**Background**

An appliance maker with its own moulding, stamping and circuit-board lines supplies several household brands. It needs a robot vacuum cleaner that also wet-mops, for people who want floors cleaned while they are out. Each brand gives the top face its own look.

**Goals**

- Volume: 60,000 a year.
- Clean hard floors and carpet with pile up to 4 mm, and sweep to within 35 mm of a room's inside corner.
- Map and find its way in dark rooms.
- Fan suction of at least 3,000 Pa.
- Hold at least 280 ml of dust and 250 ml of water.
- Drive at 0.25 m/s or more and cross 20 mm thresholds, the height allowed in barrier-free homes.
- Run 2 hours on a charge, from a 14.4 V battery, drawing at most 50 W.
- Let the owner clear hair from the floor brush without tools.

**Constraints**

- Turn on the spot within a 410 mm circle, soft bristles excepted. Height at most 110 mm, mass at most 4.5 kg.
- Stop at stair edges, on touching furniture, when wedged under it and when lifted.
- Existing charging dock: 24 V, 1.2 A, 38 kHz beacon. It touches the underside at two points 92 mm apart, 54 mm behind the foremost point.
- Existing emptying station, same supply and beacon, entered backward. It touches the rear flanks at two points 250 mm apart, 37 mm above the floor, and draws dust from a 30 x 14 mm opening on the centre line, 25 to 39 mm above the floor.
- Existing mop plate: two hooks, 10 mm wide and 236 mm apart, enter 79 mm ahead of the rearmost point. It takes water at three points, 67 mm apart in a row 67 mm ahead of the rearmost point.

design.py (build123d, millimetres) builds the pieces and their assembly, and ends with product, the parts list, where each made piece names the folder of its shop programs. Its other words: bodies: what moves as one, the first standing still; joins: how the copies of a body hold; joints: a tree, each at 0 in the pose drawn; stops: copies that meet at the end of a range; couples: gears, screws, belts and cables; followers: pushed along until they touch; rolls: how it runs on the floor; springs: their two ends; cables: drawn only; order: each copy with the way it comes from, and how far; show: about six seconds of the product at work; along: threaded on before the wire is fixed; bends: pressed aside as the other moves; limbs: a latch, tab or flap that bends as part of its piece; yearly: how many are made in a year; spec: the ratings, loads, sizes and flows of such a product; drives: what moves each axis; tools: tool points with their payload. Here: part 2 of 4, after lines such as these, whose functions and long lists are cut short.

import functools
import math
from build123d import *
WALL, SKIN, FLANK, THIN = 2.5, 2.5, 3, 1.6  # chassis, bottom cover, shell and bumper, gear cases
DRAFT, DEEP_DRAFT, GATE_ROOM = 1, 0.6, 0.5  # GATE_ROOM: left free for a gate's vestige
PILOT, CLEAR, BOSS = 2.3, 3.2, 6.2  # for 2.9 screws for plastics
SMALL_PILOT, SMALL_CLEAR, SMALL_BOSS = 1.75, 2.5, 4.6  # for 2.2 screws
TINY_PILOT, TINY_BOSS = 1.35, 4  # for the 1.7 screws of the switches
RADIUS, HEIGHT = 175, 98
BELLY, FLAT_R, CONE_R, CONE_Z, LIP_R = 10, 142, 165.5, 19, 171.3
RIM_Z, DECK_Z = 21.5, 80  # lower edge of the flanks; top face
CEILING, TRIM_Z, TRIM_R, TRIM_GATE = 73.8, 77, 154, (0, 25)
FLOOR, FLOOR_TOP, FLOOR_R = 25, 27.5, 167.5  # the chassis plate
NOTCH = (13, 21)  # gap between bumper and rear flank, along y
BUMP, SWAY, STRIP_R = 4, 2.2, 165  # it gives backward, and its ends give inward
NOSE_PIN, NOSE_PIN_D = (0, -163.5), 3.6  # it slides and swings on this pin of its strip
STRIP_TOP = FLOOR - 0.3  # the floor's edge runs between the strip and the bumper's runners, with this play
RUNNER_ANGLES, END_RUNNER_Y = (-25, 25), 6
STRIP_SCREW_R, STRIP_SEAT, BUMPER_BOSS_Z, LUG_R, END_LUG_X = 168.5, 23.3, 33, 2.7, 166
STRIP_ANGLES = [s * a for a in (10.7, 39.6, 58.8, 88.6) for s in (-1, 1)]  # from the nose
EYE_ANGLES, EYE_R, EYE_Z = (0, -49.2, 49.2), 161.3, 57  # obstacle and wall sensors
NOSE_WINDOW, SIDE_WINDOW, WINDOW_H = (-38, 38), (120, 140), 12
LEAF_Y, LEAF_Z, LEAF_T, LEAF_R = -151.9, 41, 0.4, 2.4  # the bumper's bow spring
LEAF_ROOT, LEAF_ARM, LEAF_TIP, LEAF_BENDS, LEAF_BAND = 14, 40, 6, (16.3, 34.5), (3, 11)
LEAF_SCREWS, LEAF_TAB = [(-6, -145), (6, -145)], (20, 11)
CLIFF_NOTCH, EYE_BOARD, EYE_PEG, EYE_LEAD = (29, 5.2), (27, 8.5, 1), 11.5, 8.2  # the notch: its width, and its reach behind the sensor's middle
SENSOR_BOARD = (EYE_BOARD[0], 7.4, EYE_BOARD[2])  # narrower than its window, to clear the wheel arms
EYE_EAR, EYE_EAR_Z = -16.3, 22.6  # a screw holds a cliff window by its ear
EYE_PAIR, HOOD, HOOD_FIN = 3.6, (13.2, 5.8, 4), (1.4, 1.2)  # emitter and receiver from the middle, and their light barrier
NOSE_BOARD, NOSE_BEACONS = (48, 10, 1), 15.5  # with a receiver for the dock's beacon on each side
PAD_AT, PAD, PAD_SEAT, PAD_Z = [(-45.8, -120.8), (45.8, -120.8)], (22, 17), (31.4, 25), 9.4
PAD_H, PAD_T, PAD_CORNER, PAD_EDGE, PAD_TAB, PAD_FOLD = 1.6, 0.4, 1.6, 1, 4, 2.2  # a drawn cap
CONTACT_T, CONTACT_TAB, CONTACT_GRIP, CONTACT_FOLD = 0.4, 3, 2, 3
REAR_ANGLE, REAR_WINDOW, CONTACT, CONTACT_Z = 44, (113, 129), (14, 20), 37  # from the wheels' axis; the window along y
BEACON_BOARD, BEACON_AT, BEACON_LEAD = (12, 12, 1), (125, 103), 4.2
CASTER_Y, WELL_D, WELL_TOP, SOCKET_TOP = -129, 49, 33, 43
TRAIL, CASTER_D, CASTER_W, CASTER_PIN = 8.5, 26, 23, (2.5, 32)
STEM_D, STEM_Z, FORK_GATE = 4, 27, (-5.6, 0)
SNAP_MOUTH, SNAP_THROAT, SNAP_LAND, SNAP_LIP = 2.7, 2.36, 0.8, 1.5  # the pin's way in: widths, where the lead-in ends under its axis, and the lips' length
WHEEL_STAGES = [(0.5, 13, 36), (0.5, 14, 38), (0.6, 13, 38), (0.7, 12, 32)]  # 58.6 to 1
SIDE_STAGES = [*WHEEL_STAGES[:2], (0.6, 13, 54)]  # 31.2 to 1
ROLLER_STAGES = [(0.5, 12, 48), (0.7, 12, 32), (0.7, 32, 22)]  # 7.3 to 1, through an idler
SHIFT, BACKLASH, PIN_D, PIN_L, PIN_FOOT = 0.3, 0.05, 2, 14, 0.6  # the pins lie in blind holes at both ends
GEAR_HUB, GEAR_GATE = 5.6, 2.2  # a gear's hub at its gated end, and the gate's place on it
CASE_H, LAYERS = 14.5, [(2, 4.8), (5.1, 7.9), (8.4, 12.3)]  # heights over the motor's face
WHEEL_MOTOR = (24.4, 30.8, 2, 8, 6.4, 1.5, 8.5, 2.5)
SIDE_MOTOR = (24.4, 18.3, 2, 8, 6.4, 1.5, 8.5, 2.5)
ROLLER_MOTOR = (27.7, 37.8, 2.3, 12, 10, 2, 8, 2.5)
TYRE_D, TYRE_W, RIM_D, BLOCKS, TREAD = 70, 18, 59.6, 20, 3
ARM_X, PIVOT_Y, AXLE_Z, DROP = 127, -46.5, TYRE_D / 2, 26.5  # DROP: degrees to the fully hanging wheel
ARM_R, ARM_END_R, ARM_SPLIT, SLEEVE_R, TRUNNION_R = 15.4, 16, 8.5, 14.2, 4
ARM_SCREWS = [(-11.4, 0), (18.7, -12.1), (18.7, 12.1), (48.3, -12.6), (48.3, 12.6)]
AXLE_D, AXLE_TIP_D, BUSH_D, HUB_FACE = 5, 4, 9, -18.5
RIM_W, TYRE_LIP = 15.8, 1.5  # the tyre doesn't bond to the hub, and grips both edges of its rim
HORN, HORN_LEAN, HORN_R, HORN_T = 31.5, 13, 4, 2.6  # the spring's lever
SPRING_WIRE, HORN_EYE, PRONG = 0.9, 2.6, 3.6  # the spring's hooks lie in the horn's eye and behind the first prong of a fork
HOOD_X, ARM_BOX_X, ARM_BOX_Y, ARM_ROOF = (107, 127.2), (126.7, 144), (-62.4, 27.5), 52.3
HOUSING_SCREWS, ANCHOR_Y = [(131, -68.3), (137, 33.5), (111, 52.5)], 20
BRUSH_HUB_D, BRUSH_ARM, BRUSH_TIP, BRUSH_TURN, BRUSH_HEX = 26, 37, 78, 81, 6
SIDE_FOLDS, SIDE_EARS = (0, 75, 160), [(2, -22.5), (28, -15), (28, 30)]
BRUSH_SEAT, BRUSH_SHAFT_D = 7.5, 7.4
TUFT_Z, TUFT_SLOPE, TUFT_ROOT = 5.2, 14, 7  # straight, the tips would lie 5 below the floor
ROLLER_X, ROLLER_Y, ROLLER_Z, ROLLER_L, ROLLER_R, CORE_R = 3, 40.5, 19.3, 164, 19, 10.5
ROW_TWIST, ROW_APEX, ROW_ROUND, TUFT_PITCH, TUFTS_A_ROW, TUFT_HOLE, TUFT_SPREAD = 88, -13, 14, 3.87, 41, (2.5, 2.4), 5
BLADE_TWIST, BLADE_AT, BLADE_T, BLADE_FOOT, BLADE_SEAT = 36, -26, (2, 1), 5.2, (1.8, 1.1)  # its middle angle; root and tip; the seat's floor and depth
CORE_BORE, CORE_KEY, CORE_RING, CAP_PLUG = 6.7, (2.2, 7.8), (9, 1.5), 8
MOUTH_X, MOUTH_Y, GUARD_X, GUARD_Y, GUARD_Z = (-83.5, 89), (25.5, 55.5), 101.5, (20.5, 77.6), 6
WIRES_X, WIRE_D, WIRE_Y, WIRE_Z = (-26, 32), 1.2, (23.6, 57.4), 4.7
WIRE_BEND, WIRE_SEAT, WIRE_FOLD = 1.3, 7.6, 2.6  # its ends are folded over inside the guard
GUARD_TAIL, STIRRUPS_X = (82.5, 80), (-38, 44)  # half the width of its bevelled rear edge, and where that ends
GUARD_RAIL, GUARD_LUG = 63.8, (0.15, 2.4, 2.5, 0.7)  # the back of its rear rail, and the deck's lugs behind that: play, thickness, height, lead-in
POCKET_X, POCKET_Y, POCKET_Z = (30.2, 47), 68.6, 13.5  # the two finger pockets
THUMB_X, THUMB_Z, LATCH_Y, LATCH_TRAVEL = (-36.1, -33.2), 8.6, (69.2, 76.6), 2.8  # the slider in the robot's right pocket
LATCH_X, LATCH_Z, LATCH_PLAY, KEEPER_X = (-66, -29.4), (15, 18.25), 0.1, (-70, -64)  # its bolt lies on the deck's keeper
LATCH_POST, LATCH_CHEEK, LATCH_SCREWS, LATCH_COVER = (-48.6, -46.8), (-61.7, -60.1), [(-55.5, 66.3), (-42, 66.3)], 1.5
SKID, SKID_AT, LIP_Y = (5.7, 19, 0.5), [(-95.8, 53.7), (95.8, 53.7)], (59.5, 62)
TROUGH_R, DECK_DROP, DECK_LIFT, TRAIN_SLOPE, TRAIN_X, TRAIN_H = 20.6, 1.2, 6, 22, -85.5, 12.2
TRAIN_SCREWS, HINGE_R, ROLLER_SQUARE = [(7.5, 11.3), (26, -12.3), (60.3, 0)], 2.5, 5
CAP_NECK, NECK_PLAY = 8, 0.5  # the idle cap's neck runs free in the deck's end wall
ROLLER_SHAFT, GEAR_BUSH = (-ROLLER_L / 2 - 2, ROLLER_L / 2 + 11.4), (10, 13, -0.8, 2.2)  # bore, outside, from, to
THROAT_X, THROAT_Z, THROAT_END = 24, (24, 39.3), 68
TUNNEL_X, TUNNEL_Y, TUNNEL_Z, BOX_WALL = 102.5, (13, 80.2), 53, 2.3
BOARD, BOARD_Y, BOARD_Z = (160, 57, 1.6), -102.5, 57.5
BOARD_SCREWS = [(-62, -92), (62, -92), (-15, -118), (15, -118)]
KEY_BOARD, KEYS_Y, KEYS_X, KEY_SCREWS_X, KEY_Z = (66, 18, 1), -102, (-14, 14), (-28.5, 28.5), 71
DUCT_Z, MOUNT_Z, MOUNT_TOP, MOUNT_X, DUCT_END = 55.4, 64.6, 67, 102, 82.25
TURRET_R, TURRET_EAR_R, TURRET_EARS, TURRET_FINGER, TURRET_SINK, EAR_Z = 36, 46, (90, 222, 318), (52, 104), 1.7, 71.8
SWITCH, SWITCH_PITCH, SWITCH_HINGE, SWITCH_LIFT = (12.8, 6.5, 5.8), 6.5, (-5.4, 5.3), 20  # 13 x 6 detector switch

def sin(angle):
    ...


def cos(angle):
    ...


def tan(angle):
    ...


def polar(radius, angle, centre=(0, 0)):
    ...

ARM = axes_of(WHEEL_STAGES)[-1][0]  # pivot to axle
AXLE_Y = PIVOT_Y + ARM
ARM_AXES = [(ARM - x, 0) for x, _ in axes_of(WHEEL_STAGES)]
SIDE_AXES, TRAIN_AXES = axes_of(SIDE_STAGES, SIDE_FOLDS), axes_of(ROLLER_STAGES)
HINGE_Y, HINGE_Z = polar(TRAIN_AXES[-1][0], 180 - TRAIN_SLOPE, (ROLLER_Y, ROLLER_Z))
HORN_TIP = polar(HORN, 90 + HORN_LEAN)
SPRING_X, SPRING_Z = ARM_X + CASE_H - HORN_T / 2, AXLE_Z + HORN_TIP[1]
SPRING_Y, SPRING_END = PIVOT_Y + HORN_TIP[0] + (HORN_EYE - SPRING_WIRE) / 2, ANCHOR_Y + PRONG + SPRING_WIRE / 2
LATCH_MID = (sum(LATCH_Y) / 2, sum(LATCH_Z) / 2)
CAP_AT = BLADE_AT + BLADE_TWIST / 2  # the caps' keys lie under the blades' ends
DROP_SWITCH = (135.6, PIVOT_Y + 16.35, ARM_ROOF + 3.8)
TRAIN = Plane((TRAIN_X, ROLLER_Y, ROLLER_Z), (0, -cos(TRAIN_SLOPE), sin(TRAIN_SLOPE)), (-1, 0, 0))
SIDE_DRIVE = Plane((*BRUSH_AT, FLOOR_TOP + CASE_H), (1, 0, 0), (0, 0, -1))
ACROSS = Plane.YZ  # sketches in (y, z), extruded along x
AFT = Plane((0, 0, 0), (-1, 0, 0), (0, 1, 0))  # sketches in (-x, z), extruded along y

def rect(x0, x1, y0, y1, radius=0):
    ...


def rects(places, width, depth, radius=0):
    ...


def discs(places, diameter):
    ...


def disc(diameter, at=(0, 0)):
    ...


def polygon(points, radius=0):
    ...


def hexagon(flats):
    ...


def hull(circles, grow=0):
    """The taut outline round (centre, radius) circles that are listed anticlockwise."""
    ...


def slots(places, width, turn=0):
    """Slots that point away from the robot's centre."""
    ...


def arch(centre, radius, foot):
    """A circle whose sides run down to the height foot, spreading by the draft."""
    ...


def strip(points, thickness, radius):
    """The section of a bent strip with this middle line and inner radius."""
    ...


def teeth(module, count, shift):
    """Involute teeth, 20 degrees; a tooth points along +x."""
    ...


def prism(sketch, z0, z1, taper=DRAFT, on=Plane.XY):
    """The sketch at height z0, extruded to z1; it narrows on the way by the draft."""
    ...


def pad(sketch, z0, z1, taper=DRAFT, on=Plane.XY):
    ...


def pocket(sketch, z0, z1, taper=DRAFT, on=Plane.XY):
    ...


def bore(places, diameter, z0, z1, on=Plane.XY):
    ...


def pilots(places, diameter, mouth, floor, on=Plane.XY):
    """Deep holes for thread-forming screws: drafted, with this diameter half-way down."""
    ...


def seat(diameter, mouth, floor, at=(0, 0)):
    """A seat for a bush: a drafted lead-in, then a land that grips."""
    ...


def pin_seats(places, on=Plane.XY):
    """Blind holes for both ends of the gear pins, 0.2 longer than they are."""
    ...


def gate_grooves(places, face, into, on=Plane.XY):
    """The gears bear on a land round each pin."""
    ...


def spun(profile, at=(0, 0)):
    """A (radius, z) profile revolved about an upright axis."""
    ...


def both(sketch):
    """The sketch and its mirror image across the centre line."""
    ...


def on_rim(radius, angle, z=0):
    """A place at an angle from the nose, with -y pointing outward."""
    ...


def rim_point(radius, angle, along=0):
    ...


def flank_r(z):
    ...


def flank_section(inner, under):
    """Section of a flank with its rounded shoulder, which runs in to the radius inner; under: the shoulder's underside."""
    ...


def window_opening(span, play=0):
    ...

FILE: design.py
def make_bumper():
    screws = [rim_point(STRIP_SCREW_R, a) for a in STRIP_ANGLES]
    with BuildPart() as bumper:
        add(spun(flank_section(161, TRIM_Z - 0.15)) & prism(rect(-190, 190, -190, NOTCH[0]), RIM_Z, DECK_Z + 1, DEEP_DRAFT))
        x, y = screws[-1]
        lugs = [on_rim(STRIP_SCREW_R, angle) * rect(-LUG_R, LUG_R, -5.2, 0) for angle in STRIP_ANGLES[:-2]]
        lugs += [discs(screws[:-2], 2 * LUG_R), both(disc(2 * LUG_R, (END_LUG_X, y)) + rect(END_LUG_X, x + 5.2, y - LUG_R, y + LUG_R))]
        inner, under = FLANK - 0.02, TRIM_Z - 0.13
        with BuildSketch(mode=Mode.PRIVATE) as ends:
            add(polygon([(s * (flank_r(z) - inner), z) for s, z in ((-1, 20), (1, 20), (1, under), (-1, under))]))
            fillet(ends.vertices().group_by(Axis.Y)[-1], 2)
        pocket(ends.sketch, -1, NOTCH[0] + 1, -DEEP_DRAFT, AFT)  # behind the middle the inside runs straight, for the mould's slide
        pad(Sketch() + lugs, STRIP_TOP, BUMPER_BOSS_Z, -DRAFT)
        runners = [on_rim(STRIP_R, angle) * rect(-1, 1, -7.6, 0) for angle in RUNNER_ANGLES] + [both(rect(STRIP_R, STRIP_R + 7.6, END_RUNNER_Y - 1, END_RUNNER_Y + 1))]
        pad(Sketch() + runners, FLOOR_TOP + 0.03, BUMPER_BOSS_Z, -DRAFT)  # it rides on the floor by these
        bore(screws, SMALL_PILOT, STRIP_TOP, BUMPER_BOSS_Z - 1.5)
        for span in (NOSE_WINDOW, SIDE_WINDOW, (-SIDE_WINDOW[1], -SIDE_WINDOW[0])):
            add(window_opening(span), mode=Mode.SUBTRACT)
    return bumper.part


def make_window(span, turn=0):
    with BuildPart() as window:
        add(spun([(flank_r(EYE_Z) - r, z) for r, z in ((0.1, 40), (0.1, 70), (2.1, 70), (2.1, 40))]))
        add(Rot(0, 0, -turn) * window_opening(span, 0.05), mode=Mode.INTERSECT)
    return window.part


def make_nose_window():
    return make_window(NOSE_WINDOW)


def make_side_window():
    return make_window(SIDE_WINDOW, EYE_ANGLES[2])


def make_rear_window():
    return make_window(REAR_WINDOW, REAR_ANGLE)


def make_bumper_strip():
    screws = [rim_point(STRIP_SCREW_R, a) for a in STRIP_ANGLES]
    with BuildPart() as band:
        add(spun([(STRIP_R + 0.06, RIM_Z), (RADIUS - FLANK - 0.26, RIM_Z), (RADIUS - FLANK - 0.2, STRIP_TOP), (STRIP_R, STRIP_TOP)]))
        add(prism(rect(-190, 190, -190, NOTCH[0] - 0.2), STRIP_TOP, 0), mode=Mode.INTERSECT)
        pad(hull([(NOSE_PIN, 2.5), ((0, -STRIP_SCREW_R), 2.5)]), STRIP_TOP, RIM_Z)
        pad(disc(NOSE_PIN_D + 0.05, NOSE_PIN), STRIP_TOP, FLOOR_TOP - 0.4, DEEP_DRAFT)
        for width, top in ((4.6, STRIP_SEAT), (SMALL_CLEAR, STRIP_TOP)):  # the open ring springs to the bumper's radius, and slots take up its length
            pocket(slots(screws, width, 90), RIM_Z, top, 0)
    return band.part


def leaf_line():
    """The bow spring's middle line, from tip to tip."""
    root = (LEAF_ROOT, -LEAF_T / 2)
    knee = polar(LEAF_ARM, -LEAF_BENDS[0], root)
    half = [root, knee, polar(LEAF_TIP, LEAF_BENDS[1] - LEAF_BENDS[0], knee)]
    return [(-x, y) for x, y in half[::-1]] + half


def make_bumper_spring():
    with BuildPart() as leaf:
        pad(strip(leaf_line(), LEAF_T, LEAF_R), *LEAF_BAND, 0)
        pad(strip([(-LEAF_T / 2, LEAF_BAND[0] + 1), (-LEAF_T / 2, LEAF_T / 2), (LEAF_TAB[1], LEAF_T / 2)], LEAF_T, LEAF_R), -LEAF_TAB[0] / 2, LEAF_TAB[0] / 2, 0, ACROSS)
        bore([(x, y - LEAF_Y) for x, y in LEAF_SCREWS], SMALL_CLEAR, -1, 1)
    return leaf.part


def make_cliff_window():
    length, width, board = EYE_BOARD
    with BuildPart() as cup:
        pad(rects([(0, 0)], length, width, 1), FLOOR - board, 18.8)
        pad(hull([((EYE_EAR, 0), 2.7), ((-EYE_PEG - 0.5, 0), 2.7)]), FLOOR - board, EYE_EAR_Z)
        bore([(EYE_EAR, 0)], SMALL_CLEAR, EYE_EAR_Z - 1, FLOOR)
        pocket(rects([(0, 0)], 2 * EYE_LEAD + 2.4, HOOD[1] + 0.3, 0.5), FLOOR - board, FLOOR - board - HOOD[2])
        pocket(rects([(0, 0)], HOOD_FIN[0] + 0.1, HOOD[1] - 0.1), 18, 21, 0)  # the hood's fin parts the pane
        pad(discs([(-EYE_PEG, 0), (EYE_PEG, 0)], 1.95), FLOOR - board, FLOOR_TOP - 0.1, 0)
    return cup.part


def make_sensor_hood():
    """The light barrier: a black tube each for emitter and receiver, and a fin between their mouths."""
    length, width, high = HOOD
    with BuildPart() as hood:
        pad(rects([(0, 0)], length, width, 0.5), 0, high)
        pad(rects([(0, 0)], HOOD_FIN[0], width - 0.2), high, high + HOOD_FIN[1], 0)
        pocket(rects([(s * (EYE_PAIR - 0.2), 0) for s in (-1, 1)], 3.8, width - 2.5, 0.4), 0, high, DEEP_DRAFT)
    return hood.part


def make_board(size, holes, hole):
    with BuildPart() as board:
        pad(rects([(0, 0)], *size[:2], 1), 0, size[2], 0)
        bore(holes, hole, -1, 3)
    return board.part


def make_sensor_board():
    return make_board(SENSOR_BOARD, [(-EYE_PEG, 0), (EYE_PEG, 0)], 2.2)


def make_nose_board():
    return make_flat(rects([(0, 0)], *NOSE_BOARD[:2], 1), NOSE_BOARD[2])


def make_beacon_board():
    return make_flat(rects([(0, 0)], *BEACON_BOARD[:2], 1), BEACON_BOARD[2])


def make_main_board():
    return make_board(BOARD, [(x, y - BOARD_Y) for x, y in BOARD_SCREWS], SMALL_CLEAR)


def make_key_board():
    return make_board(KEY_BOARD, [(x, 0) for x in KEY_SCREWS_X], SMALL_CLEAR)


def make_contact(size, folded=True):
    """A plated pad under z = 0; its two tabs pass through the wall and are folded over behind it."""
    x, low, high = size[0] / 2 + 0.9, -CONTACT_T / 2, CONTACT_GRIP + CONTACT_T / 2
    unfolded = high + CONTACT_FOLD - (2 - math.pi / 2) * 1.5 * CONTACT_T
    half = [(x, low), (x, high), (x - CONTACT_FOLD, high)] if folded else [(x, low), (x, unfolded)]
    with BuildPart() as contact:
        pad(rects([(0, 0)], *size, min(1.5, size[1] / 6)), -CONTACT_T, 0, 0)
        pad(strip([(-u, v) for u, v in half[::-1]] + half, CONTACT_T, CONTACT_T), -CONTACT_TAB / 2, CONTACT_TAB / 2, 0, AFT)
    return contact.part


def pad_form(inset, top):
    """The outside of the charging pad's cap, or its inside, up to this height."""
    with BuildPart() as form:
        pad(rects([(0, 0)], PAD[0] - 2 * inset, PAD[1] - 2 * inset, PAD_CORNER - inset), inset - PAD_H, top, 0)
        fillet(form.faces().sort_by(Axis.Z)[0].edges(), PAD_EDGE - inset)
    return form.part


def make_charging_pad(folded=True):
    """A drawn cap on its seat at z = 0. Two tabs go on from its skirt, through slots that it hides, and are folded over inside."""
    x, knee = PAD[0] / 2 - PAD_T / 2, CONTACT_GRIP + PAD_T / 2
    with BuildPart() as cap:
        add(pad_form(0, 0))
        add(pad_form(PAD_T, 1), mode=Mode.SUBTRACT)
        if folded:
            tab = strip([(x, 0), (x, knee), (x + PAD_FOLD, knee)], PAD_T, PAD_T / 2)
        else:
            tab = rect(x - PAD_T / 2, x + PAD_T / 2, 0, knee + PAD_FOLD - (2 - math.pi / 2) * PAD_T)
        pad(both(tab), -PAD_TAB / 2, PAD_TAB / 2, 0, AFT)
    return cap.part


def make_rear_contact():
    return make_contact(CONTACT)


# ---------------------------------------------------------------- caster
def make_caster_fork():
    cheek, front, pin_d, pin_end = CASTER_W / 2 + 0.6, TRAIL - CASTER_D / 2 - 0.9, CASTER_PIN[0], CASTER_PIN[1] / 2 + 0.2

    def bowl(inset):
        ramp = prism(polygon([(-7 + inset / 3, BELLY + inset), (30, BELLY + inset), (30, 40), (-30, 40), (-30, 26.5 + 1.3 * inset)]), -30, 30, 0, ACROSS)
        return spun([(0, BELLY), (19.8 - inset, BELLY), (22.6 - inset, 30 + inset), (0, 30 + inset)]) & ramp

    with BuildPart() as fork:
        add(bowl(0))
        add(bowl(2) - prism(rect(-cheek - 1.9, cheek + 1.9, front - 1.9, 30), BELLY, STEM_Z + 1.8) - prism(rect(-30, 30, TRAIL - 3, TRAIL + 3), BELLY, 16), mode=Mode.SUBTRACT)
        pad(hull([((0, 0), 4.5), (FORK_GATE, 1.2)]), STEM_Z, WELL_TOP - 1)  # its nose takes the gate, outside the thrust face
        pocket(rect(-cheek - 0.2, cheek + 0.2, front - 0.2, 40), BELLY - 1, STEM_Z, DEEP_DRAFT)
        flutes = prism(polygon([(-6, BELLY - 1), (-6, BELLY + 0.5), (-30, 27.7), (-30, BELLY - 1)]), -30, 30, 0, ACROSS)
        add(flutes & prism(rects([(x, -15) for x in (-10.5, -3.5, 3.5, 10.5)], 2.2, 30), BELLY - 1, 30, 2), mode=Mode.SUBTRACT)
        side = [(SNAP_THROAT / 2, CASTER_D / 2), (SNAP_THROAT / 2, CASTER_D / 2 - SNAP_LAND), (SNAP_MOUTH / 2, BELLY)]
        way_in = polygon([(TRAIL + s * half, z) for s in (1, -1) for half, z in side[::s]])
        pocket(disc(pin_d, (TRAIL, CASTER_D / 2)) + way_in, -pin_end, pin_end, 0, ACROSS)  # the pin snaps into blind seats
        pocket(both(rect(cheek + SNAP_LIP, pin_end, TRAIL - SNAP_MOUTH / 2, TRAIL + SNAP_MOUTH / 2)), BELLY, CASTER_D / 2, 0)
        pocket(disc(STEM_D - 0.05), STEM_Z - 1, WELL_TOP, 0)
    return fork.part

def make_caster_roller():
    r, half = CASTER_D / 2, CASTER_W / 2
    with BuildPart() as roller:
        with BuildSketch(Plane.XZ):
            with BuildLine():
                ThreePointArc((r - 2.6, -half), (r, 0), (r - 2.6, half))
                Polyline((r - 2.6, half), (r - 3.8, half), (r - 4, 1.2), (3.3, 1.2), (3.1, half + 0.3), (1.4, half + 0.3), (1.3, 0),
                         (1.4, -half - 0.3), (3.1, -half - 0.3), (3.3, -1.2), (r - 4, -1.2), (r - 3.8, -half), (r - 2.6, -half))
            make_face()
        revolve(axis=Axis.Z)
    return roller.part


def stem_profile(grooved=True):
    r, groove = STEM_D / 2, SOCKET_TOP + 0.15 - STEM_Z
    neck = [(r, groove), (1.6, groove), (1.6, groove + 0.65), (r, groove + 0.65)] if grooved else []  # for a DIN 6799 3.2 clip
    return [(0, -1.3), (3.2, -1.3), (3.5, -1), (3.5, 0), (r, 0), *neck, (r, groove + 2), (r - 0.4, groove + 2.4), (0, groove + 2.4)]


def make_caster_stem():
    return spun(stem_profile())


# ---------------------------------------------------------------- gears
def make_pinion(stages, motor, low):
    with BuildPart() as pinion:
        pad(teeth(*stages[0][:2], SHIFT), low, low + 4, 0)
        bore([(0, 0)], motor[2] - 0.04, 0, 10)
    return pinion.part


def make_motor_pinion():
    return make_pinion(WHEEL_STAGES, WHEEL_MOTOR, LAYERS[0][0] - 0.1)


def make_roller_pinion():
    return make_pinion(ROLLER_STAGES, ROLLER_MOTOR, 2.2)


def make_cluster(stages, k, wheel, pinion, top=CASE_H - THIN):
    """The wheel of stage k and the pinion of the next on one hub; wheel and pinion: their heights. It is gated at the wheel's end."""
    with BuildPart() as cluster:
        pad(teeth(stages[k][0], stages[k][2], -SHIFT), *wheel, 0)
        pad(teeth(*stages[k + 1][:2], SHIFT), *pinion, 0)
        for end, gated in ((THIN + 0.15, wheel < pinion), (top - 0.15, wheel > pinion)):
            pad(disc(GEAR_HUB if gated else 4.4), wheel[0], end)
        bore([(0, 0)], PIN_D + 0.1, 0, CASE_H)
    return cluster.part


def make_first_gear():
    return make_cluster(WHEEL_STAGES, 0, LAYERS[0], (LAYERS[0][1], LAYERS[1][1] + 0.2))


def make_second_gear():
    return make_cluster(WHEEL_STAGES, 1, LAYERS[1], (LAYERS[1][1], LAYERS[2][1] + 0.2))


def make_third_gear():
    return make_cluster(WHEEL_STAGES, 2, LAYERS[2], (LAYERS[0][0], LAYERS[2][0]))


def make_roller_cluster():
    return make_cluster(ROLLER_STAGES, 0, (2.3, 5.3), (5.3, TRAIN_H - 0.4), TRAIN_H)


def webbed(module, count, shift, low, high, hub):
    """Teeth on a rim, with a web at the lower face."""
    pad(teeth(module, count, shift), low, high, 0)
    pocket(disc(module * (count - 2.5 + 2 * shift) - 3.6) - disc(hub), high, low + 2.2)


def make_axle_gear():
    with BuildPart() as gear:
        webbed(WHEEL_STAGES[-1][0], WHEEL_STAGES[-1][2], -SHIFT, LAYERS[0][0] + 0.2, LAYERS[1][1], 8.4)
        pad(disc(8.4), LAYERS[0][1], THIN + 0.15)
        pad(disc(6.4), LAYERS[1][1], CASE_H - THIN - 0.15)
        pad(disc(4.9), CASE_H - 2, CASE_H - 0.1, 0)  # journal in the lid
        pocket(disc(AXLE_TIP_D - 0.06), 0, 9, 0)  # takes the axle's knurl
        bore([(0, 0)], 2, 0, CASE_H)
    return gear.part


def make_idler_gear():
    with BuildPart() as gear:
        webbed(ROLLER_STAGES[1][0], ROLLER_STAGES[1][2], -SHIFT, 5.8, TRAIN_H - 0.6, 5.2)
        pad(disc(GEAR_HUB), 6, THIN + 0.15)
        pad(disc(4.4), 6, TRAIN_H - 0.15)
        bore([(0, 0)], PIN_D + 0.1, 0, CASE_H)
    return gear.part


def make_roller_gear():
    with BuildPart() as gear:
        pad(teeth(ROLLER_STAGES[2][0], ROLLER_STAGES[2][2], SHIFT), 5.8, TRAIN_H - 0.6, 0)
        pad(disc(12.4), 6, GEAR_BUSH[3] + 0.15)
        pad(disc(GEAR_BUSH[0] - 0.1), 3, GEAR_BUSH[2] - 0.1, 0)  # journal in the bush
        pad(disc(7.4), 11, TRAIN_H - 0.15)
        pad(disc(4.9), 11, TRAIN_H + 1.7, 0)
        socket = rects([(0, 0)], ROLLER_SQUARE + 0.25, ROLLER_SQUARE + 0.25)
        pocket(socket, -1, 3.7, 0)
        pocket(socket, 1, -1, -10)  # its mouth flares, so that the roller tilts out
        bore([(0, 0)], 4.2, 2, 9.6)
        bore([(0, 0)], 2, 0, CASE_H)
    return gear.part


def make_brush_gear():
    end = SIDE_DRIVE.origin.Z - BRUSH_SEAT
    with BuildPart() as gear:
        pad(teeth(SIDE_STAGES[2][0], SIDE_STAGES[2][2], -SHIFT), *LAYERS[2], 0)
        pocket(disc(26) - disc(11), LAYERS[2][0], LAYERS[2][1] - 2.2)
        pad(disc(7.6), LAYERS[2][0] + 1, THIN + 0.15)
        pad(disc(5.6), 2, 0.1, 0)
        pad(disc(10.4), LAYERS[2][1], CASE_H - THIN - 0.15)
        pad(disc(BRUSH_SHAFT_D), LAYERS[2][1], end - 6.6, DEEP_DRAFT)
        pad(hexagon(BRUSH_HEX), end - 7, end, DEEP_DRAFT)
        bore([(0, 0)], 3.4, 0, end - 10)
        add(pilots([(0, 0)], PILOT, end, end - 11), mode=Mode.SUBTRACT)
    return gear.part


def motor_seat(motor, at, on=Plane.XY):
    """Holes for a motor's boss and its two face screws."""
    bore([at], motor[4] + 0.1, -0.5, THIN + 0.5, on)
    bore([(at[0], at[1] + s * motor[6]) for s in (-1, 1)], motor[7] + 0.3, -0.5, THIN + 0.5, on)


# ---------------------------------------------------------------- wheel modules; an arm's z points outboard from the motor's face
def arm_outline(grow=0):
    return hull([((0, 0), ARM_R), ((ARM, 0), ARM_END_R)], grow)


def make_arm_case():
    with BuildPart() as case:
        pad(arm_outline(), ARM_SPLIT, 0)
        pocket(arm_outline(-THIN), ARM_SPLIT, THIN)
        pad(discs(ARM_SCREWS, SMALL_BOSS + 0.6), THIN, ARM_SPLIT)
        pad(disc(2 * SLEEVE_R) - disc(WHEEL_MOTOR[0] + 0.2), 0, -6, DEEP_DRAFT)  # the pivot: a sleeve round the motor
        pad(disc(BUSH_D + 4, (ARM, 0)), 0, -9)
        seat(BUSH_D, -9, -1, (ARM, 0))
        bore([(ARM, 0)], AXLE_D + 0.6, -2, THIN + 1)
        motor_seat(WHEEL_MOTOR, (0, 0))
        pin_seats(ARM_AXES[1:4])
        gate_grooves(ARM_AXES[2:4], THIN, -1)
        add(pilots(ARM_SCREWS, SMALL_PILOT, ARM_SPLIT, 1.2), mode=Mode.SUBTRACT)
    return case.part


def make_arm_lid(side):
    def bevel(inset):
        return prism(polygon([(-ARM - 4.5 + inset / 3, CASE_H - inset), (-ARM - 20, CASE_H - 5.4 - inset), (-ARM - 20, 20), (-ARM - 4.5, 20)]), -30, 30, 0, AFT)

    tip = (HORN_TIP[0], side * HORN_TIP[1])
    with BuildPart() as lid:
        pad(arm_outline(), ARM_SPLIT, CASE_H)
        chamfer(lid.faces().sort_by(Axis.Z)[-1].edges(), 0.8)
        add(bevel(0), mode=Mode.SUBTRACT)
        add(prism(arm_outline(-THIN), ARM_SPLIT, CASE_H - THIN) - bevel(THIN), mode=Mode.SUBTRACT)
        pad(discs(ARM_SCREWS, SMALL_BOSS + 0.6), CASE_H - 1, ARM_SPLIT)
        horn = hull([((0, 0), HORN_R), (tip, HORN_R)]) - arm_outline(-1.2)  # the spring hooks into it
        pad(horn, CASE_H - HORN_T, CASE_H, 0)
        pad(horn & arm_outline(0.25), CASE_H - HORN_T, ARM_SPLIT)
        pad(disc(12), CASE_H, CASE_H + 2.2)
        pad(discs(ARM_AXES[1:4], 4.4), CASE_H, CASE_H + 1.2)
        pad(disc(2 * TRUNNION_R), CASE_H, CASE_H + 4.8, DEEP_DRAFT)
        pocket(disc(4.6), CASE_H - THIN - 0.1, CASE_H + 3.2)
        bore([tip], HORN_EYE, 10, 16)
        pin_seats(ARM_AXES[1:4])
        gate_grooves(ARM_AXES[1:2], CASE_H - THIN, 1)
        bore([(ARM, 0)], 5.05, 10, 15)
        pocket(discs(ARM_SCREWS, SMALL_CLEAR), CASE_H, ARM_SPLIT, -DEEP_DRAFT)
    return lid.part


def make_left_arm_lid():
    return make_arm_lid(1)


def make_right_arm_lid():
    return make_arm_lid(-1)


@functools.cache
def make_wheel_hub():
    rim, end = RIM_D / 2, HUB_FACE + RIM_W
    with BuildPart() as hub:
        add(spun([(2.46, HUB_FACE + 1.6), (4.1, HUB_FACE + 1.6), (4.2, HUB_FACE), (rim - 2.5, HUB_FACE), (rim, HUB_FACE + 0.5), (rim + 0.25, end), (rim - 2.3, end), (rim - 2.6, HUB_FACE + 2.9),
                  (10.1, HUB_FACE + 2.9), (9.9, -2), (8.1, -2), (7.9, HUB_FACE + 2.9), (5.2, HUB_FACE + 2.9), (5, -9.2), (2.46, -9.2)]))  # the ring at radius 9 keeps hair from the bush
        pad(Sketch([(Rot(0, 0, a) * rect(9, rim - 1, -1, 1)).face() for a in range(0, 360, 45)]), HUB_FACE + 2, end - 2)
        pad(Sketch([(Rot(0, 0, a) * rect(rim - 0.5, rim + 1, -1.2, 1.2)).face() for a in range(0, 360, 45)]), end, HUB_FACE + 2)  # keys in the tyre
    return hub.part


def tread_row():
    """The blocks, each with three sipes. They run straight across the tyre, so that a sill's edge can hook in between them."""
    top, pitch, points = TYRE_D / 2, 360 / BLOCKS, []
    for k in range(BLOCKS):
        sipes = [(top - depth, a + b) for a in (-2.6, 0, 2.6) for depth, b in ((0, -0.5), (0.3, 0), (0, 0.5))]
        points += [polar(r, k * pitch + a) for r, a in ((top - TREAD + 0.1, -5.9), (top, -5.1), *sipes, (top, 5.1), (top - TREAD + 0.1, 5.9))]
    return polygon(points)


def make_tyre():
    low, high, root = HUB_FACE - 0.5, HUB_FACE - 0.5 + TYRE_W, TYRE_D / 2 - TREAD
    middle = (low + high) / 2
    with BuildPart() as tyre:
        pad(Rot(0, 0, 0.7) * tread_row(), low + 0.6, high - 0.6, 0)
        add(spun([(0, low), (root - 1, low), (root - 0.05, low + 0.6), (root + 0.3, middle), (root - 0.05, high - 0.6), (root - 0.5, high - 0.5), (0, high - 0.5)]))
        add(spun([(0, low - 1), (RIM_D / 2 - 2.6, low - 1), (RIM_D / 2 - 2.5, HUB_FACE), (RIM_D / 2 - 2.5, high), (0, high)]), mode=Mode.SUBTRACT)
        pocket(disc(RIM_D - 2 * TYRE_LIP), HUB_FACE + 1, high + 1, 0)
        add(make_wheel_hub(), mode=Mode.SUBTRACT)
    return tyre.part


def axle_profile():
    r, tip, head = AXLE_D / 2 - 0.02, AXLE_TIP_D / 2, HUB_FACE + 1.6
    return [(0, head - 1.6), (3.6, head - 1.6), (4, head - 1.2), (4, head), (r, head), (r, 0.4), (tip, 1.4), (tip, 8.2), (tip - 0.4, 8.6), (0, 8.6)]


def make_axle():
    return spun(axle_profile())


def make_wheel_housing(side):
    wall, top = 2.15, ARM_ROOF + 2
    lean = DROP - HORN_LEAN
    stop = PIVOT_Y + (top - AXLE_Z) * tan(lean) + HORN_R / cos(lean)

    def rooms(grow):
        hood = prism(arch((AXLE_Y, AXLE_Z), TYRE_D / 2 + 1.5 + grow, FLOOR), 90, 150, 0, ACROSS) & prism(rect(HOOD_X[0] - grow, HOOD_X[1] + grow, -60, 70), FLOOR_TOP, 80, DEEP_DRAFT)
        more = grow * 1.1
        return [hood, prism(rect(ARM_BOX_X[0] - more, ARM_BOX_X[1] + more, ARM_BOX_Y[0] - grow, ARM_BOX_Y[1] + grow, 0.5 + grow), FLOOR_TOP, top if grow else ARM_ROOF, DEEP_DRAFT)]

    with BuildPart() as housing:
        add(rooms(wall))
        for (x, y), way in zip(HOUSING_SCREWS, (1, -1, -1)):
            pad(hull([((x, y), 3.8), ((x, y + 4.5 * way), 3.8)]), FLOOR_TOP, FLOOR_TOP + 2)
        add(rooms(0), mode=Mode.SUBTRACT)
        pad(rect(131, 138, AXLE_Y - 1, AXLE_Y + 1), ARM_ROOF + 0.5, AXLE_Z + ARM_END_R + 0.02)  # the arm's upper stop
        pad(rect(SPRING_X - 1.4, SPRING_X + 1.4, ANCHOR_Y - 0.1, ANCHOR_Y + 9), top, SPRING_Z + 3.5, DEEP_DRAFT)  # the spring hooks round this fork
        pocket(rect(130, 150, ANCHOR_Y + PRONG, ANCHOR_Y + PRONG + 2.2), SPRING_Z + 4, SPRING_Z - 1)
        screw, peg = ((DROP_SWITCH[0] + s * SWITCH_PITCH / 2, DROP_SWITCH[1]) for s in (-1, 1))
        pad(discs([screw, peg], TINY_BOSS), top, DROP_SWITCH[2])
        pad(disc(1.9, peg), DROP_SWITCH[2], DROP_SWITCH[2] + 3, 0)
        bore([screw], TINY_PILOT, ARM_ROOF - 1, DROP_SWITCH[2])
        pocket(rect(SPRING_X - HORN_T / 2 - 0.4, SPRING_X + HORN_T / 2 + 0.4, PIVOT_Y - 11.5, stop), ARM_ROOF - 1, top + 1, 0)  # the horn's slot ends the drop
        pocket(arch((PIVOT_Y, AXLE_Z), SLEEVE_R + 0.12, FLOOR), 120, ARM_BOX_X[0] + 1, 0, ACROSS)
        pocket(arch((PIVOT_Y, AXLE_Z), TRUNNION_R + 0.1, FLOOR), ARM_BOX_X[1] - 1, 150, 0, ACROSS)
        bore(HOUSING_SCREWS, CLEAR, FLOOR, FLOOR_TOP + 2.5)
        if side < 0:
            mirror(about=Plane.YZ, mode=Mode.REPLACE)
    return housing.part


def make_left_wheel_housing():
    return make_wheel_housing(1)


def make_right_wheel_housing():
    return make_wheel_housing(-1)


# Coil springs: wire, outer diameter, active coils, free length, fitted length
WHEEL_SPRING = (SPRING_WIRE, 7, 39, 52, SPRING_END - SPRING_Y)  # both lengths are from hook to hook; 10 N at a wheel that carries 13
TURRET_SPRING = (0.3, 5.2, 3, 7, EAR_Z - MOUNT_TOP)
LATCH_SPRING = (0.3, 2.8, 12, 14.5, 11)  # 1.5 N at rest, 2.7 N under the thumb


def make_coil(spring):
    with BuildPart() as coil:
        pad(disc(spring[1]) - disc(spring[1] - 2 * spring[0]), 0, spring[4], 0)
    return coil.part


def make_wheel_spring():
    return make_coil(WHEEL_SPRING)


def make_turret_spring():
    return make_coil(TURRET_SPRING)


def make_latch_spring():
    return make_coil(LATCH_SPRING)


# ---------------------------------------------------------------- side brush; the gearbox's z points down from the motor's face
def side_outline(grow=0):
    return hull(list(zip(SIDE_AXES, (18.9, 12.4, 11.9, 13.4))), grow)


def side_flange():
    with BuildSketch() as flange:
        add(side_outline())
        for ear, inner in zip(SIDE_EARS, SIDE_AXES):
            add(hull([(ear, 3.8), (inner, 7)]))
    return flange.sketch


def make_side_gear_case():
    rim = CASE_H - THIN
    with BuildPart() as case:
        pad(side_flange(), rim, rim - 1.9)
        pad(side_outline(-0.1), rim - 1.9, 0)
        pocket(side_outline(-THIN), rim, THIN)
        motor_seat(SIDE_MOTOR, SIDE_AXES[-1])
        pin_seats(SIDE_AXES[1:3])
        gate_grooves(SIDE_AXES[1:3], THIN, -1)
        bore([(0, 0)], 5.75, -1, THIN + 1)
        bore(SIDE_EARS, CLEAR, rim - 2.5, rim + 1)
    return case.part


def make_side_gear_lid():
    with BuildPart() as lid:
        pad(side_flange(), CASE_H - THIN, CASE_H, 0)
        pad(disc(12.2), CASE_H, CASE_H + 11)
        pocket(disc(BRUSH_SHAFT_D + 0.16), CASE_H - 2, CASE_H + 12, DEEP_DRAFT)  # plain bearing
        pad(discs(SIDE_AXES[1:3], 4.4), CASE_H, CASE_H + 1.6)  # dowels in the chassis
        pin_seats(SIDE_AXES[1:3])
        bore(SIDE_EARS, CLEAR, CASE_H - 2, CASE_H + 1)
    return lid.part


def tuft_place(angle):
    """On an arm's tip, with x along the tuft."""
    return Rot(0, 0, angle) * Pos(BRUSH_ARM, 0, TUFT_Z)


def make_brush_hub():
    r = BRUSH_HUB_D / 2
    with BuildPart() as hub:
        with BuildSketch(Plane.XZ):
            with BuildLine():
                Polyline((r - 0.1, 11), (r, 14), (r - 2, 14), (r - 2.4, 10), (8, 7.2), (5.4, 6.6), (5.2, 14), (0, 14), (0, 3.4), (4.5, 3.4))
                ThreePointArc((4.5, 3.4), (10.3, 5.9), (r - 0.1, 11))
            make_face()
        revolve(axis=Axis.Z)
        arm = prism(polygon([(8, 5), (BRUSH_ARM - 9, 4.9), (BRUSH_ARM, TUFT_Z - 1.8), (BRUSH_ARM, TUFT_Z + 1.8), (BRUSH_ARM - 8, 8.8), (11.8, 9.4)]), -4, 4, 0, Plane.XZ) & prism(rect(0, BRUSH_ARM + 1, -2.9, 2.9), 10, 3, 4)
        add([Rot(0, 0, angle) * arm for angle in (0, 120, 240)])
        add([tuft_place(angle) * make_tuft() for angle in (0, 120, 240)], mode=Mode.SUBTRACT)  # moulded over the tufts' roots
        pocket(hexagon(BRUSH_HEX + 0.14), 14, BRUSH_SEAT, DEEP_DRAFT)
        bore([(0, 0)], 6.2, 3, BRUSH_SEAT - 1.4)
        bore([(0, 0)], CLEAR - 0.2, 3, 10)
    return hub.part


@functools.cache
def make_tuft(bent=True):
    """A flat bundle of nylon bristles with its fused root. It is set straight and sloping; the floor bends it, and it sweeps with its last third."""
    length, half, root = BRUSH_TIP - BRUSH_ARM, 0.6, -TUFT_ROOT
    tips = [(length - dx, y + dy) for y, dx in ((-3.3, 1.5), (0, 0), (3.3, 0.8)) for dy in (-1.4, 1.4)]
    splay = [tips[0], tips[1], (length - 14, -1.15), tips[2], tips[3], (length - 18, 1.1), tips[4], tips[5]]
    floor = half - TUFT_Z
    line = [(root, -root * tan(TUFT_SLOPE)), *([(-floor / tan(TUFT_SLOPE), floor), (length + 1, floor)] if bent else [(length + 1, -(length + 1) * tan(TUFT_SLOPE))])]
    with BuildPart() as tuft:
        pad(polygon([(root - 1, -1.6), (1, -1.6), *splay, (1, 1.6), (root - 1, 1.6)]), -13, 4, 0)
        side = strip(line, 2 * half, 90) if bent else Location((*line[0], 0), -TUFT_SLOPE) * rect(0, math.dist(*line), -half, half)
        add(prism(side, -6, 6, 0, Plane.XZ), mode=Mode.INTERSECT)
    return tuft.part


# ---------------------------------------------------------------- main roller; its z runs along the axis, from its middle
def three(shape):
    return [Rot(0, 0, angle) * shape for angle in (0, 120, 240)]


def blade_angle(z):
    return BLADE_TWIST * (abs(z) / (ROLLER_L / 2) - 0.5)


def v_shaped(section, reach):
    """The section, wound from the roller's middle toward both ends: a V."""
    with BuildPart() as v:
        loft([Location((0, 0, reach * k / 3), blade_angle(reach * k / 3)) * section.face() for k in range(4)])
        mirror(about=Plane.XY)
    return v.part


def tuft_row(turn=0):
    """One V of tufts with a round point: a plane for each, on the roller's axis and with z pointing outward."""
    planes = []
    for z in ((k - TUFTS_A_ROW // 2) * TUFT_PITCH for k in range(TUFTS_A_ROW)):
        angle = turn + ROW_TWIST * (math.hypot(z, ROW_ROUND) - ROW_ROUND) / (math.hypot(ROLLER_L / 2, ROW_ROUND) - ROW_ROUND)
        planes.append(Plane((0, 0, z), (0, 0, 1), (cos(angle), sin(angle), 0)))
    return planes


def tuft_holes():
    return [plane for turn in (0, 120, 240) for plane in tuft_row(ROW_APEX - BLADE_AT + turn)]


def core_keys(play=0):
    width, reach = CORE_KEY
    return Sketch([key.face() for key in three(rect(CORE_BORE - 1, reach - play, play - width / 2, width / 2 - play))])


def core_room():
    """From the middle to one end: the bore, and the keyways for a cap."""
    with BuildPart() as room:
        pad(disc(2 * CORE_BORE), ROLLER_L / 2, 0, DEEP_DRAFT)
        pad(Rot(0, 0, CAP_AT - BLADE_AT) * core_keys(), ROLLER_L / 2, ROLLER_L / 2 - CAP_PLUG - 0.5, DEEP_DRAFT)
    return room.part


@functools.cache
def core_blank():
    """The core's outside as moulded: three V-shaped seats for the blades, and a rebate at each end for their rings."""
    half, (floor, deep), (rebate, wide) = ROLLER_L / 2, BLADE_SEAT, CORE_RING
    flare = floor / 2 + 1.5 * (deep + 0.5)
    with BuildPart() as blank:
        add(spun([(0, -half), (rebate, -half), (rebate, wide - half), (CORE_R, wide - half), (CORE_R, half - wide), (rebate, half - wide), (rebate, half), (0, half)]))
        groove = polygon([(CORE_R - deep, -floor / 2), (CORE_R + 0.5, -flare), (CORE_R + 0.5, flare), (CORE_R - deep, floor / 2)])
        add(three(v_shaped(groove, half - wide / 2)), mode=Mode.SUBTRACT)
    return blank.part


def core_moulding():
    with BuildPart() as core:
        add(core_blank())
        add([core_room(), core_room().mirror(Plane.XY)], mode=Mode.SUBTRACT)
    return core.part


def make_roller_core():
    d, deep = TUFT_HOLE
    hole = spun([(0, CORE_R - deep - d / 2 / tan(59)), (d / 2, CORE_R - deep), (d / 2, CORE_R + 1), (0, CORE_R + 1)])
    with BuildPart() as core:
        add(core_moulding())
        add([plane * hole for plane in tuft_holes()], mode=Mode.SUBTRACT)
    return core.part


@functools.cache
def blade_form():
    """One blade with its foot, which reaches into the core; slits pass the guard's wires."""
    root, tip = BLADE_T
    side = [(CORE_R - 2.2, BLADE_FOOT / 2), (CORE_R + 0.4, BLADE_FOOT / 2), (CORE_R + 1, root / 2), (ROLLER_R, tip / 2)]
    with BuildPart() as blade:
        add(v_shaped(polygon(side + [(r, -t) for r, t in side[::-1]]), ROLLER_L / 2))
        for x in WIRES_X:
            pocket(disc(50) - disc(2 * CORE_R + 5), x - ROLLER_X - 1.1, x - ROLLER_X + 1.1, 0)
    return blade.part


def make_roller_blades():
    """Three V-shaped blades and the two rings that tie them, moulded onto the core in one shot."""
    with BuildPart() as blades:
        for s in (-1, 1):
            pad(disc(2 * CORE_R) - disc(2 * CORE_R - 6), s * (ROLLER_L / 2 - CORE_RING[1]), s * ROLLER_L / 2, 0)
        add(three(blade_form()))
        add(core_blank(), mode=Mode.SUBTRACT)
    return blades.part


def make_bristle_row():
    """Nylon tufts, each pressed into its hole in the core with its anchor wire, 0.04 tight. They fan out into one band."""
    (d, deep), tip = TUFT_HOLE, ROLLER_Z - 0.2  # their tips carry the deck
    fan = [(CORE_R + 0.3, d + 0.2), (CORE_R + 2.4, 4.1), (tip, TUFT_SPREAD)]  # radius and width
    with BuildPart(mode=Mode.PRIVATE) as tuft:
        pad(disc(d + 0.04), CORE_R - deep, CORE_R + 0.3, 0)
        for (low, narrow), (high, wide) in zip(fan, fan[1:]):
            pad(hexagon(narrow), low, high, -math.degrees(math.atan((wide - narrow) / 2 / (high - low))))
        for s in (-1, 1):
            pocket(polygon([(s * 0.6, CORE_R + 2.8), (s * 1.2, tip + 1), (s * 0.5, tip + 1)]), -4, 4, 0, ACROSS)
    with BuildPart() as row:
        add([plane * tuft.part for plane in tuft_row()])
        for x in WIRES_X:  # each wire runs between two tufts
            pocket(disc(50) - disc(2 * CORE_R + 6.6), x - ROLLER_X - 0.75, x - ROLLER_X + 0.75, 0)
    return row.part


def roller_cap():
    """Flange and keyed plug; z points outward from the core's end."""
    pad(disc(26), 0, 2.6, 2)
    pad(disc(2 * CORE_BORE - 0.06) + core_keys(0.03), 0, -CAP_PLUG, DEEP_DRAFT)
    pocket(disc(8.6), -CAP_PLUG, 0)


def make_drive_cap():
    with BuildPart() as cap:
        roller_cap()
        pad(disc(8), 2.6, 3.6)
        pad(rects([(0, 0)], ROLLER_SQUARE + 0.1, ROLLER_SQUARE + 0.1), 3.6, 9.8, DEEP_DRAFT)
        pocket(disc(AXLE_D - 0.06), -1, -ROLLER_SHAFT[0] - ROLLER_L / 2, 0)
        bore([(0, 0)], 2, 0, 8)
    return cap.part


def make_idle_cap():
    with BuildPart() as cap:
        roller_cap()
        pad(disc(CAP_NECK), 2.6, 6.6)
        seat(AXLE_D, -1, 6.6)
    return cap.part


def shaft_profile():
    r, (start, end) = AXLE_D / 2, ROLLER_SHAFT
    return [(0, start), (r - 0.3, start), (r, start + 0.3), (r, end - 0.3), (r - 0.3, end), (0, end)]


def make_roller_shaft():
    """Both caps are pressed on its knurls, and hold the core between them."""
    return spun(shaft_profile())


def make_gear_bush():
    with BuildPart() as bush:
        pad(disc(GEAR_BUSH[1]) - disc(GEAR_BUSH[0] + 0.04), *GEAR_BUSH[2:], 0)
    return bush.part


def make_bearing_cap():
    with BuildPart() as cap:
        pad(arch((0, 0), 6.2, GUARD_Z + 2.05 - ROLLER_Z), 0, 6.6)
        seat(BUSH_D, 0, 5.2)
        pocket(rect(-4.4, 4.4, GUARD_Z + 3.6 - ROLLER_Z, -6.2, 0.5), 0, 5)
    return cap.part


def train_outline(grow=0):
    roller, idler, cluster, motor = TRAIN_AXES
    return hull([(roller, 10.7), (idler, 14.1), (cluster, 14.7), (motor, 14.3), (cluster, 14.7), (TRAIN_SCREWS[0], 3.2)], grow)


def train_block(grow, high):
    """The gear case's bulk; its back has draft."""
    return prism(train_outline(grow), -1, high, 0, TRAIN) & prism(rect(-150, TRAIN_X + 0.22, -40, 90), 5, 60, DEEP_DRAFT)


def throat_bore():
    return prism(rect(-THROAT_X, THROAT_X, *THROAT_Z, 3), THROAT_END + 0.01, 44, DEEP_DRAFT, AFT)


def guard_lugs():
    """They hang behind the guard's rear rail and take the floor's drag, which would pull its tongues out."""
    (play, thick, height, lead_in), foot = GUARD_LUG, BELLY + SKIN
    with BuildPart() as lugs:
        pad(both(rect(*KEEPER_X, GUARD_RAIL + play, GUARD_RAIL + play + thick)), foot, foot - height)
        chamfer(lugs.edges().group_by(Axis.Z)[0].group_by(Axis.Y)[0], lead_in)
    return lugs.part


def make_brush_deck():
    axis, foot, (x0, x1) = (ROLLER_Y, ROLLER_Z), BELLY + SKIN, MOUTH_X
    with BuildPart() as deck:
        add(prism(arch(axis, TROUGH_R + 2, foot), -110, 110, 0, ACROSS) & prism(rect(x0 - 2.8, x1 + 2.2, 0, 90), foot, 60, DEEP_DRAFT))
        add(prism(arch(axis, 8.6, foot), 80, 110, 0, ACROSS) & prism(rect(x1, 100.6, 0, 90), foot, 60, DEEP_DRAFT))  # the bearing cap's pocket
        add(prism(hull([((HINGE_Y, HINGE_Z), 5), ((ROLLER_Y - 4, ROLLER_Z + 1), 6.5)]), 90, 110, 0, ACROSS) & prism(rect(97.6, 100.6, -30, 90), foot, 60, DEEP_DRAFT))
        pad(disc(8, (HINGE_Y, HINGE_Z)), 99, TUNNEL_X - 0.4, 0, ACROSS)
        pad(disc(2 * HINGE_R, (HINGE_Y, HINGE_Z)), 99, TUNNEL_X + 2.1, 0, ACROSS)
        low, high = (THROAT_X + 1.85, THROAT_Z[0] - 1.8), (THROAT_X + 1.6, THROAT_Z[1] + 1.8)
        pad(polygon([low, high, (-high[0], high[1]), (-low[0], low[1])], 4.8), 44, THROAT_END, 0, AFT)
        pad(rect(-THROAT_X - 1.75, THROAT_X + 1.75, 55, ROLLER_Y + TROUGH_R + 2.5), THROAT_Z[0] + 3, foot)  # buttress under the throat
        pad(rect(*KEEPER_X, 61, LATCH_Y[1]), foot, LATCH_Z[0])  # the keeper of the guard's latch
        pad(rect(*(-x for x in KEEPER_X), ROLLER_Y + TROUGH_R, GUARD_RAIL + sum(GUARD_LUG[:2])), foot, LATCH_Z[0])  # a bracket for the other lug
        add(guard_lugs())
        pad(rects([(x, 16.6) for x in STIRRUPS_X], 16, 4.6), foot, foot + 1.8)  # the guard's tongues lie in these
        add(train_block(0, TRAIN_H))
        pad(rects([(TRAIN_X - 0.5, HINGE_Y + s * 6.8) for s in (-1, 1)], 1, 1.6), HINGE_Z - 11.5, HINGE_Z + 9, 0)  # the motor's seat
        pocket(train_outline(-THIN) - discs(TRAIN_SCREWS, SMALL_BOSS + 0.1), TRAIN_H, THIN, DEEP_DRAFT, TRAIN)
        add(prism(arch(axis, TROUGH_R, 5), -110, 110, 0, ACROSS) & prism(rect(x0 - 0.2, x1 + 0.2, 0, 90), 5, 60, DEEP_DRAFT), mode=Mode.SUBTRACT)
        add(throat_bore(), mode=Mode.SUBTRACT)
        add(prism(arch(axis, 6.3, 5), 80, 110, 0, ACROSS) & prism(rect(91.3, 98.7, 0, 90), 5, 60, DEEP_DRAFT), mode=Mode.SUBTRACT)
        add(prism(arch(axis, 1.5, 5), 80, 110, 0, ACROSS) & prism(rect(95, 98.7 + GATE_ROOM, 0, 90), 5, 60, DEEP_DRAFT), mode=Mode.SUBTRACT)  # for the cap's gate
        pocket(arch(axis, CAP_NECK / 2 + NECK_PLAY, 5), 86, 94, 0, ACROSS)
        pocket(rects([(x, 19.4) for x in STIRRUPS_X], 11, 4.4), 5, foot + 6)
        motor_seat(ROLLER_MOTOR, TRAIN_AXES[-1], TRAIN)
        pocket(disc(GEAR_BUSH[1] - 0.08), THIN + 0.1, GEAR_BUSH[2], 0, TRAIN)  # the bush lies between a shoulder and the gear
        pocket(disc(GEAR_BUSH[0] + 1), 0, -3, 0, TRAIN)
        pin_seats(TRAIN_AXES[1:3], TRAIN)
        gate_grooves(TRAIN_AXES[1:3], THIN, -1, TRAIN)
        add(pilots(TRAIN_SCREWS, SMALL_PILOT, TRAIN_H, 6.5, TRAIN), mode=Mode.SUBTRACT)
    return deck.part


def make_roller_gear_lid():
    top = TRAIN_H + 1.8
    with BuildPart() as lid:
        pad(train_outline(), TRAIN_H, top)
        pad(disc(8, TRAIN_AXES[-1]), top, TUNNEL_X - 0.4 + TRAIN_X)
        pad(disc(2 * HINGE_R, TRAIN_AXES[-1]), top, TUNNEL_X + 2.1 + TRAIN_X, DEEP_DRAFT)  # the deck's hinge pin
        bore([TRAIN_AXES[-1]], 2.6, TRAIN_H, TRAIN_H + 5)
        pad(discs(TRAIN_AXES[1:3], 4.4), top, top + 1.7)
        pin_seats(TRAIN_AXES[1:3])
        bore([(0, 0)], 5.05, TRAIN_H - 1, top + 1)
        bore(TRAIN_SCREWS, SMALL_CLEAR, TRAIN_H - 1, top + 1)
    return lid.part

def make_brush_guard():
    (front, back), top, (inner, outer), (half, tail) = GUARD_Y, BELLY + SKIN - 0.05, POCKET_X, GUARD_TAIL

    def sole(rise):
        return prism(polygon([(front - 2, 30), (front - 2, 10.8 + rise), (MOUTH_Y[0] - 0.5, GUARD_Z + rise), (64, GUARD_Z + rise), (back + 0.2, 9 + rise), (tail + 0.2, 11.6 + rise), (tail + 0.2, 30)]), -110, 110, 0, ACROSS)

    with BuildPart() as guard:
        add(prism(rect(-GUARD_X, GUARD_X, front, back, 1) + rect(-half, half, back - 2, tail), top, 0) & sole(0))
        hollow = rect(1.6 - GUARD_X, GUARD_X - 1.6, front + 1.6, back - 1.6) - rect(MOUTH_X[0] - 1.6, MOUTH_X[1] + 1.8, 0, GUARD_RAIL)
        add(prism(hollow, top, 0) & sole(2), mode=Mode.SUBTRACT)
        pad(rects([(x + 1, WIRE_Y[0]) for x in WIRES_X], 6.4, 3.4), 9.5, GUARD_Z)
        for x in STIRRUPS_X:  # tongues
            pad(polygon([(front - 0.03, 11), (front - 0.03, top + 1.9), (15, top + 1.9), (15, top + 3.4), (front + 1.1, top + 3.4), (front + 1.1, 11)]), x - 5, x + 5, 0, ACROSS)
        swept = (disc(2 * ROLLER_R + 1.2, (ROLLER_Y, ROLLER_Z)) & rect(front + 1.15, 90, 0, top + 1)) + rect(*MOUTH_Y, 0, 13)
        add(prism(swept, -100, 100, 0, ACROSS) & prism(rect(*MOUTH_X, 0, 90), GUARD_Z - 0.5, 20, -DRAFT), mode=Mode.SUBTRACT)
        pocket(rect(-GUARD_X + 1.7, TRAIN_X + 0.3, front - 1, front + 3), 13, 11.9, 0)  # clears the gear case
        pocket(rect(*MOUTH_X, *LIP_Y), 0, GUARD_Z + 3, 0)
        # Two finger pockets; the latch's thumb piece comes through the floor of one
        (low, high), (ahead, behind), y = LATCH_Z, (LATCH_Y[0] - LATCH_PLAY, LATCH_Y[1] + LATCH_PLAY), LATCH_MID[0]
        add(prism(both(rect(inner - 1.7, outer + 1.7, POCKET_Y - 1.7, tail - 0.02)), GUARD_Z, low) & sole(0.5))
        # The latch's bed and cheeks, the post for its spring and the bosses for its cover
        bed = rect(LATCH_CHEEK[0] + 0.5, -outer - 1, y - 0.8, y + 0.8) + rect(*LATCH_CHEEK, ahead - 1.7, behind + 1.4)
        webs = rects([(x, 64.2) for x, _ in LATCH_SCREWS], 2.6, 2)
        add([prism(plan, GUARD_Z, z, DEEP_DRAFT) & sole(0.5) for plan, z in ((bed, low), (discs(LATCH_SCREWS, SMALL_BOSS + 0.25), high), (webs, top - 0.5))])
        cheek = (LATCH_CHEEK[0] + 0.15, LATCH_CHEEK[1] - 0.15)
        pad(rect(*cheek, ahead - 1.4, ahead) + rect(*cheek, behind, behind + 1.2), low, high, 0)
        pad(rect(*LATCH_POST, y - 1.3, y + 1.3), low - 0.5, high + 1.2, DEEP_DRAFT)
        add(pilots(LATCH_SCREWS, SMALL_PILOT, high, GUARD_Z + 3), mode=Mode.SUBTRACT)
        pocket(both(rect(inner, outer, POCKET_Y, 90, 0.6)), GUARD_Z, POCKET_Z)
        pocket(rect(THUMB_X[0] - 0.2, THUMB_X[1] + LATCH_TRAVEL + 0.02, ahead, behind), POCKET_Z - 0.5, low + 0.5, 0)
        pocket(rects([(x + 1.1, y) for x in WIRES_X for y in WIRE_Y], 4.2, 1.7), 13, WIRE_SEAT, 0)
        bore([(x, y) for x in WIRES_X for y in WIRE_Y], WIRE_D + 0.15, 0, 13)
    return guard.part


def make_guard_latch():
    """The thumb pushes it toward the other pocket, which draws its bolt off the deck's keeper. The bolt's ramp lets the guard click home."""
    (tip, end), low, high = LATCH_X, LATCH_Z[0] + LATCH_PLAY / 2, LATCH_Z[1] - 2 * LATCH_PLAY
    bolt = [(tip, low), (end, low), (end - 0.05, high), (tip + 1.8, high), (tip, low + 0.5)]
    with BuildPart() as latch:
        pad(polygon([(-x, z) for x, z in bolt]), *LATCH_Y, 0, AFT)
        pad(rect(*THUMB_X, *LATCH_Y), low, THUMB_Z)
        chamfer(latch.faces().sort_by(Axis.Z)[0].edges().filter_by(Axis.Y).sort_by(Axis.X)[0], 0.9)
        window = rect(LATCH_POST[0] - LATCH_SPRING[4], LATCH_POST[1] + 0.02, LATCH_MID[0] - 1.5, LATCH_MID[0] + 1.5)  # for the spring and its post
        pocket(window, low, high, 0)
    return latch.part


def make_latch_cover():
    """It keeps latch and spring in their bed; the spring's post locates it."""
    with BuildPart() as cover:
        pad(rect(LATCH_CHEEK[0], LATCH_SCREWS[1][0] + 3.5, LATCH_SCREWS[0][1] - 2.7, LATCH_Y[1] + 1.3, 1), LATCH_Z[1], LATCH_Z[1] + LATCH_COVER)
        pocket(rect(LATCH_POST[0] - 0.1, LATCH_POST[1] + 0.1, LATCH_MID[0] - 1.4, LATCH_MID[0] + 1.4), LATCH_Z[1], LATCH_Z[1] + LATCH_COVER, 0)
        bore(LATCH_SCREWS, SMALL_CLEAR, LATCH_Z[1], LATCH_Z[1] + LATCH_COVER)
    return cover.part


def wire_path(folded=True):
    """A staple; its ends are folded over after fitting."""
    knee = WIRE_SEAT + WIRE_D / 2 + 0.15
    end = [(0, knee), (WIRE_FOLD, knee)] if folded else [(0, knee + WIRE_FOLD - (2 - math.pi / 2) * WIRE_BEND)]
    leg = [(0, WIRE_Z), *end]
    return [(x, WIRE_Y[0], z) for x, z in leg[::-1]] + [(x, WIRE_Y[1], z) for x, z in leg]


def make_guard_wire(folded=True):
    with BuildPart() as wire:
        with BuildLine() as path:
            FilletPolyline(*wire_path(folded), radius=WIRE_BEND)
        with BuildSketch(Plane(path.wire() @ 0, z_dir=path.wire() % 0)):
            Circle(WIRE_D / 2)
        sweep(path=path.wire())
    return wire.part


def lip_section():
    a, b = LIP_Y[0] + 0.03, LIP_Y[1] - 0.03
    return [(a, GUARD_Z + 3), (b, GUARD_Z + 3), (b, GUARD_Z - 1), (60.2, 3.4), (56.6, 0.6), (55.8, 1.4), (a, 4.7)]


def make_guard_lip():
    with BuildPart() as lip:
        pad(polygon(lip_section()), MOUTH_X[0] + 0.2, MOUTH_X[1] - 0.2, 0, ACROSS)
    return lip.part


def make_flat(sketch, thickness):
    """A piece that is cut from sheet."""
    with BuildPart() as flat:
        pad(sketch, 0, thickness, 0)
    return flat.part


def make_skid():
    return make_flat(rects([(0, 0)], *SKID[:2], 0.8), SKID[2])
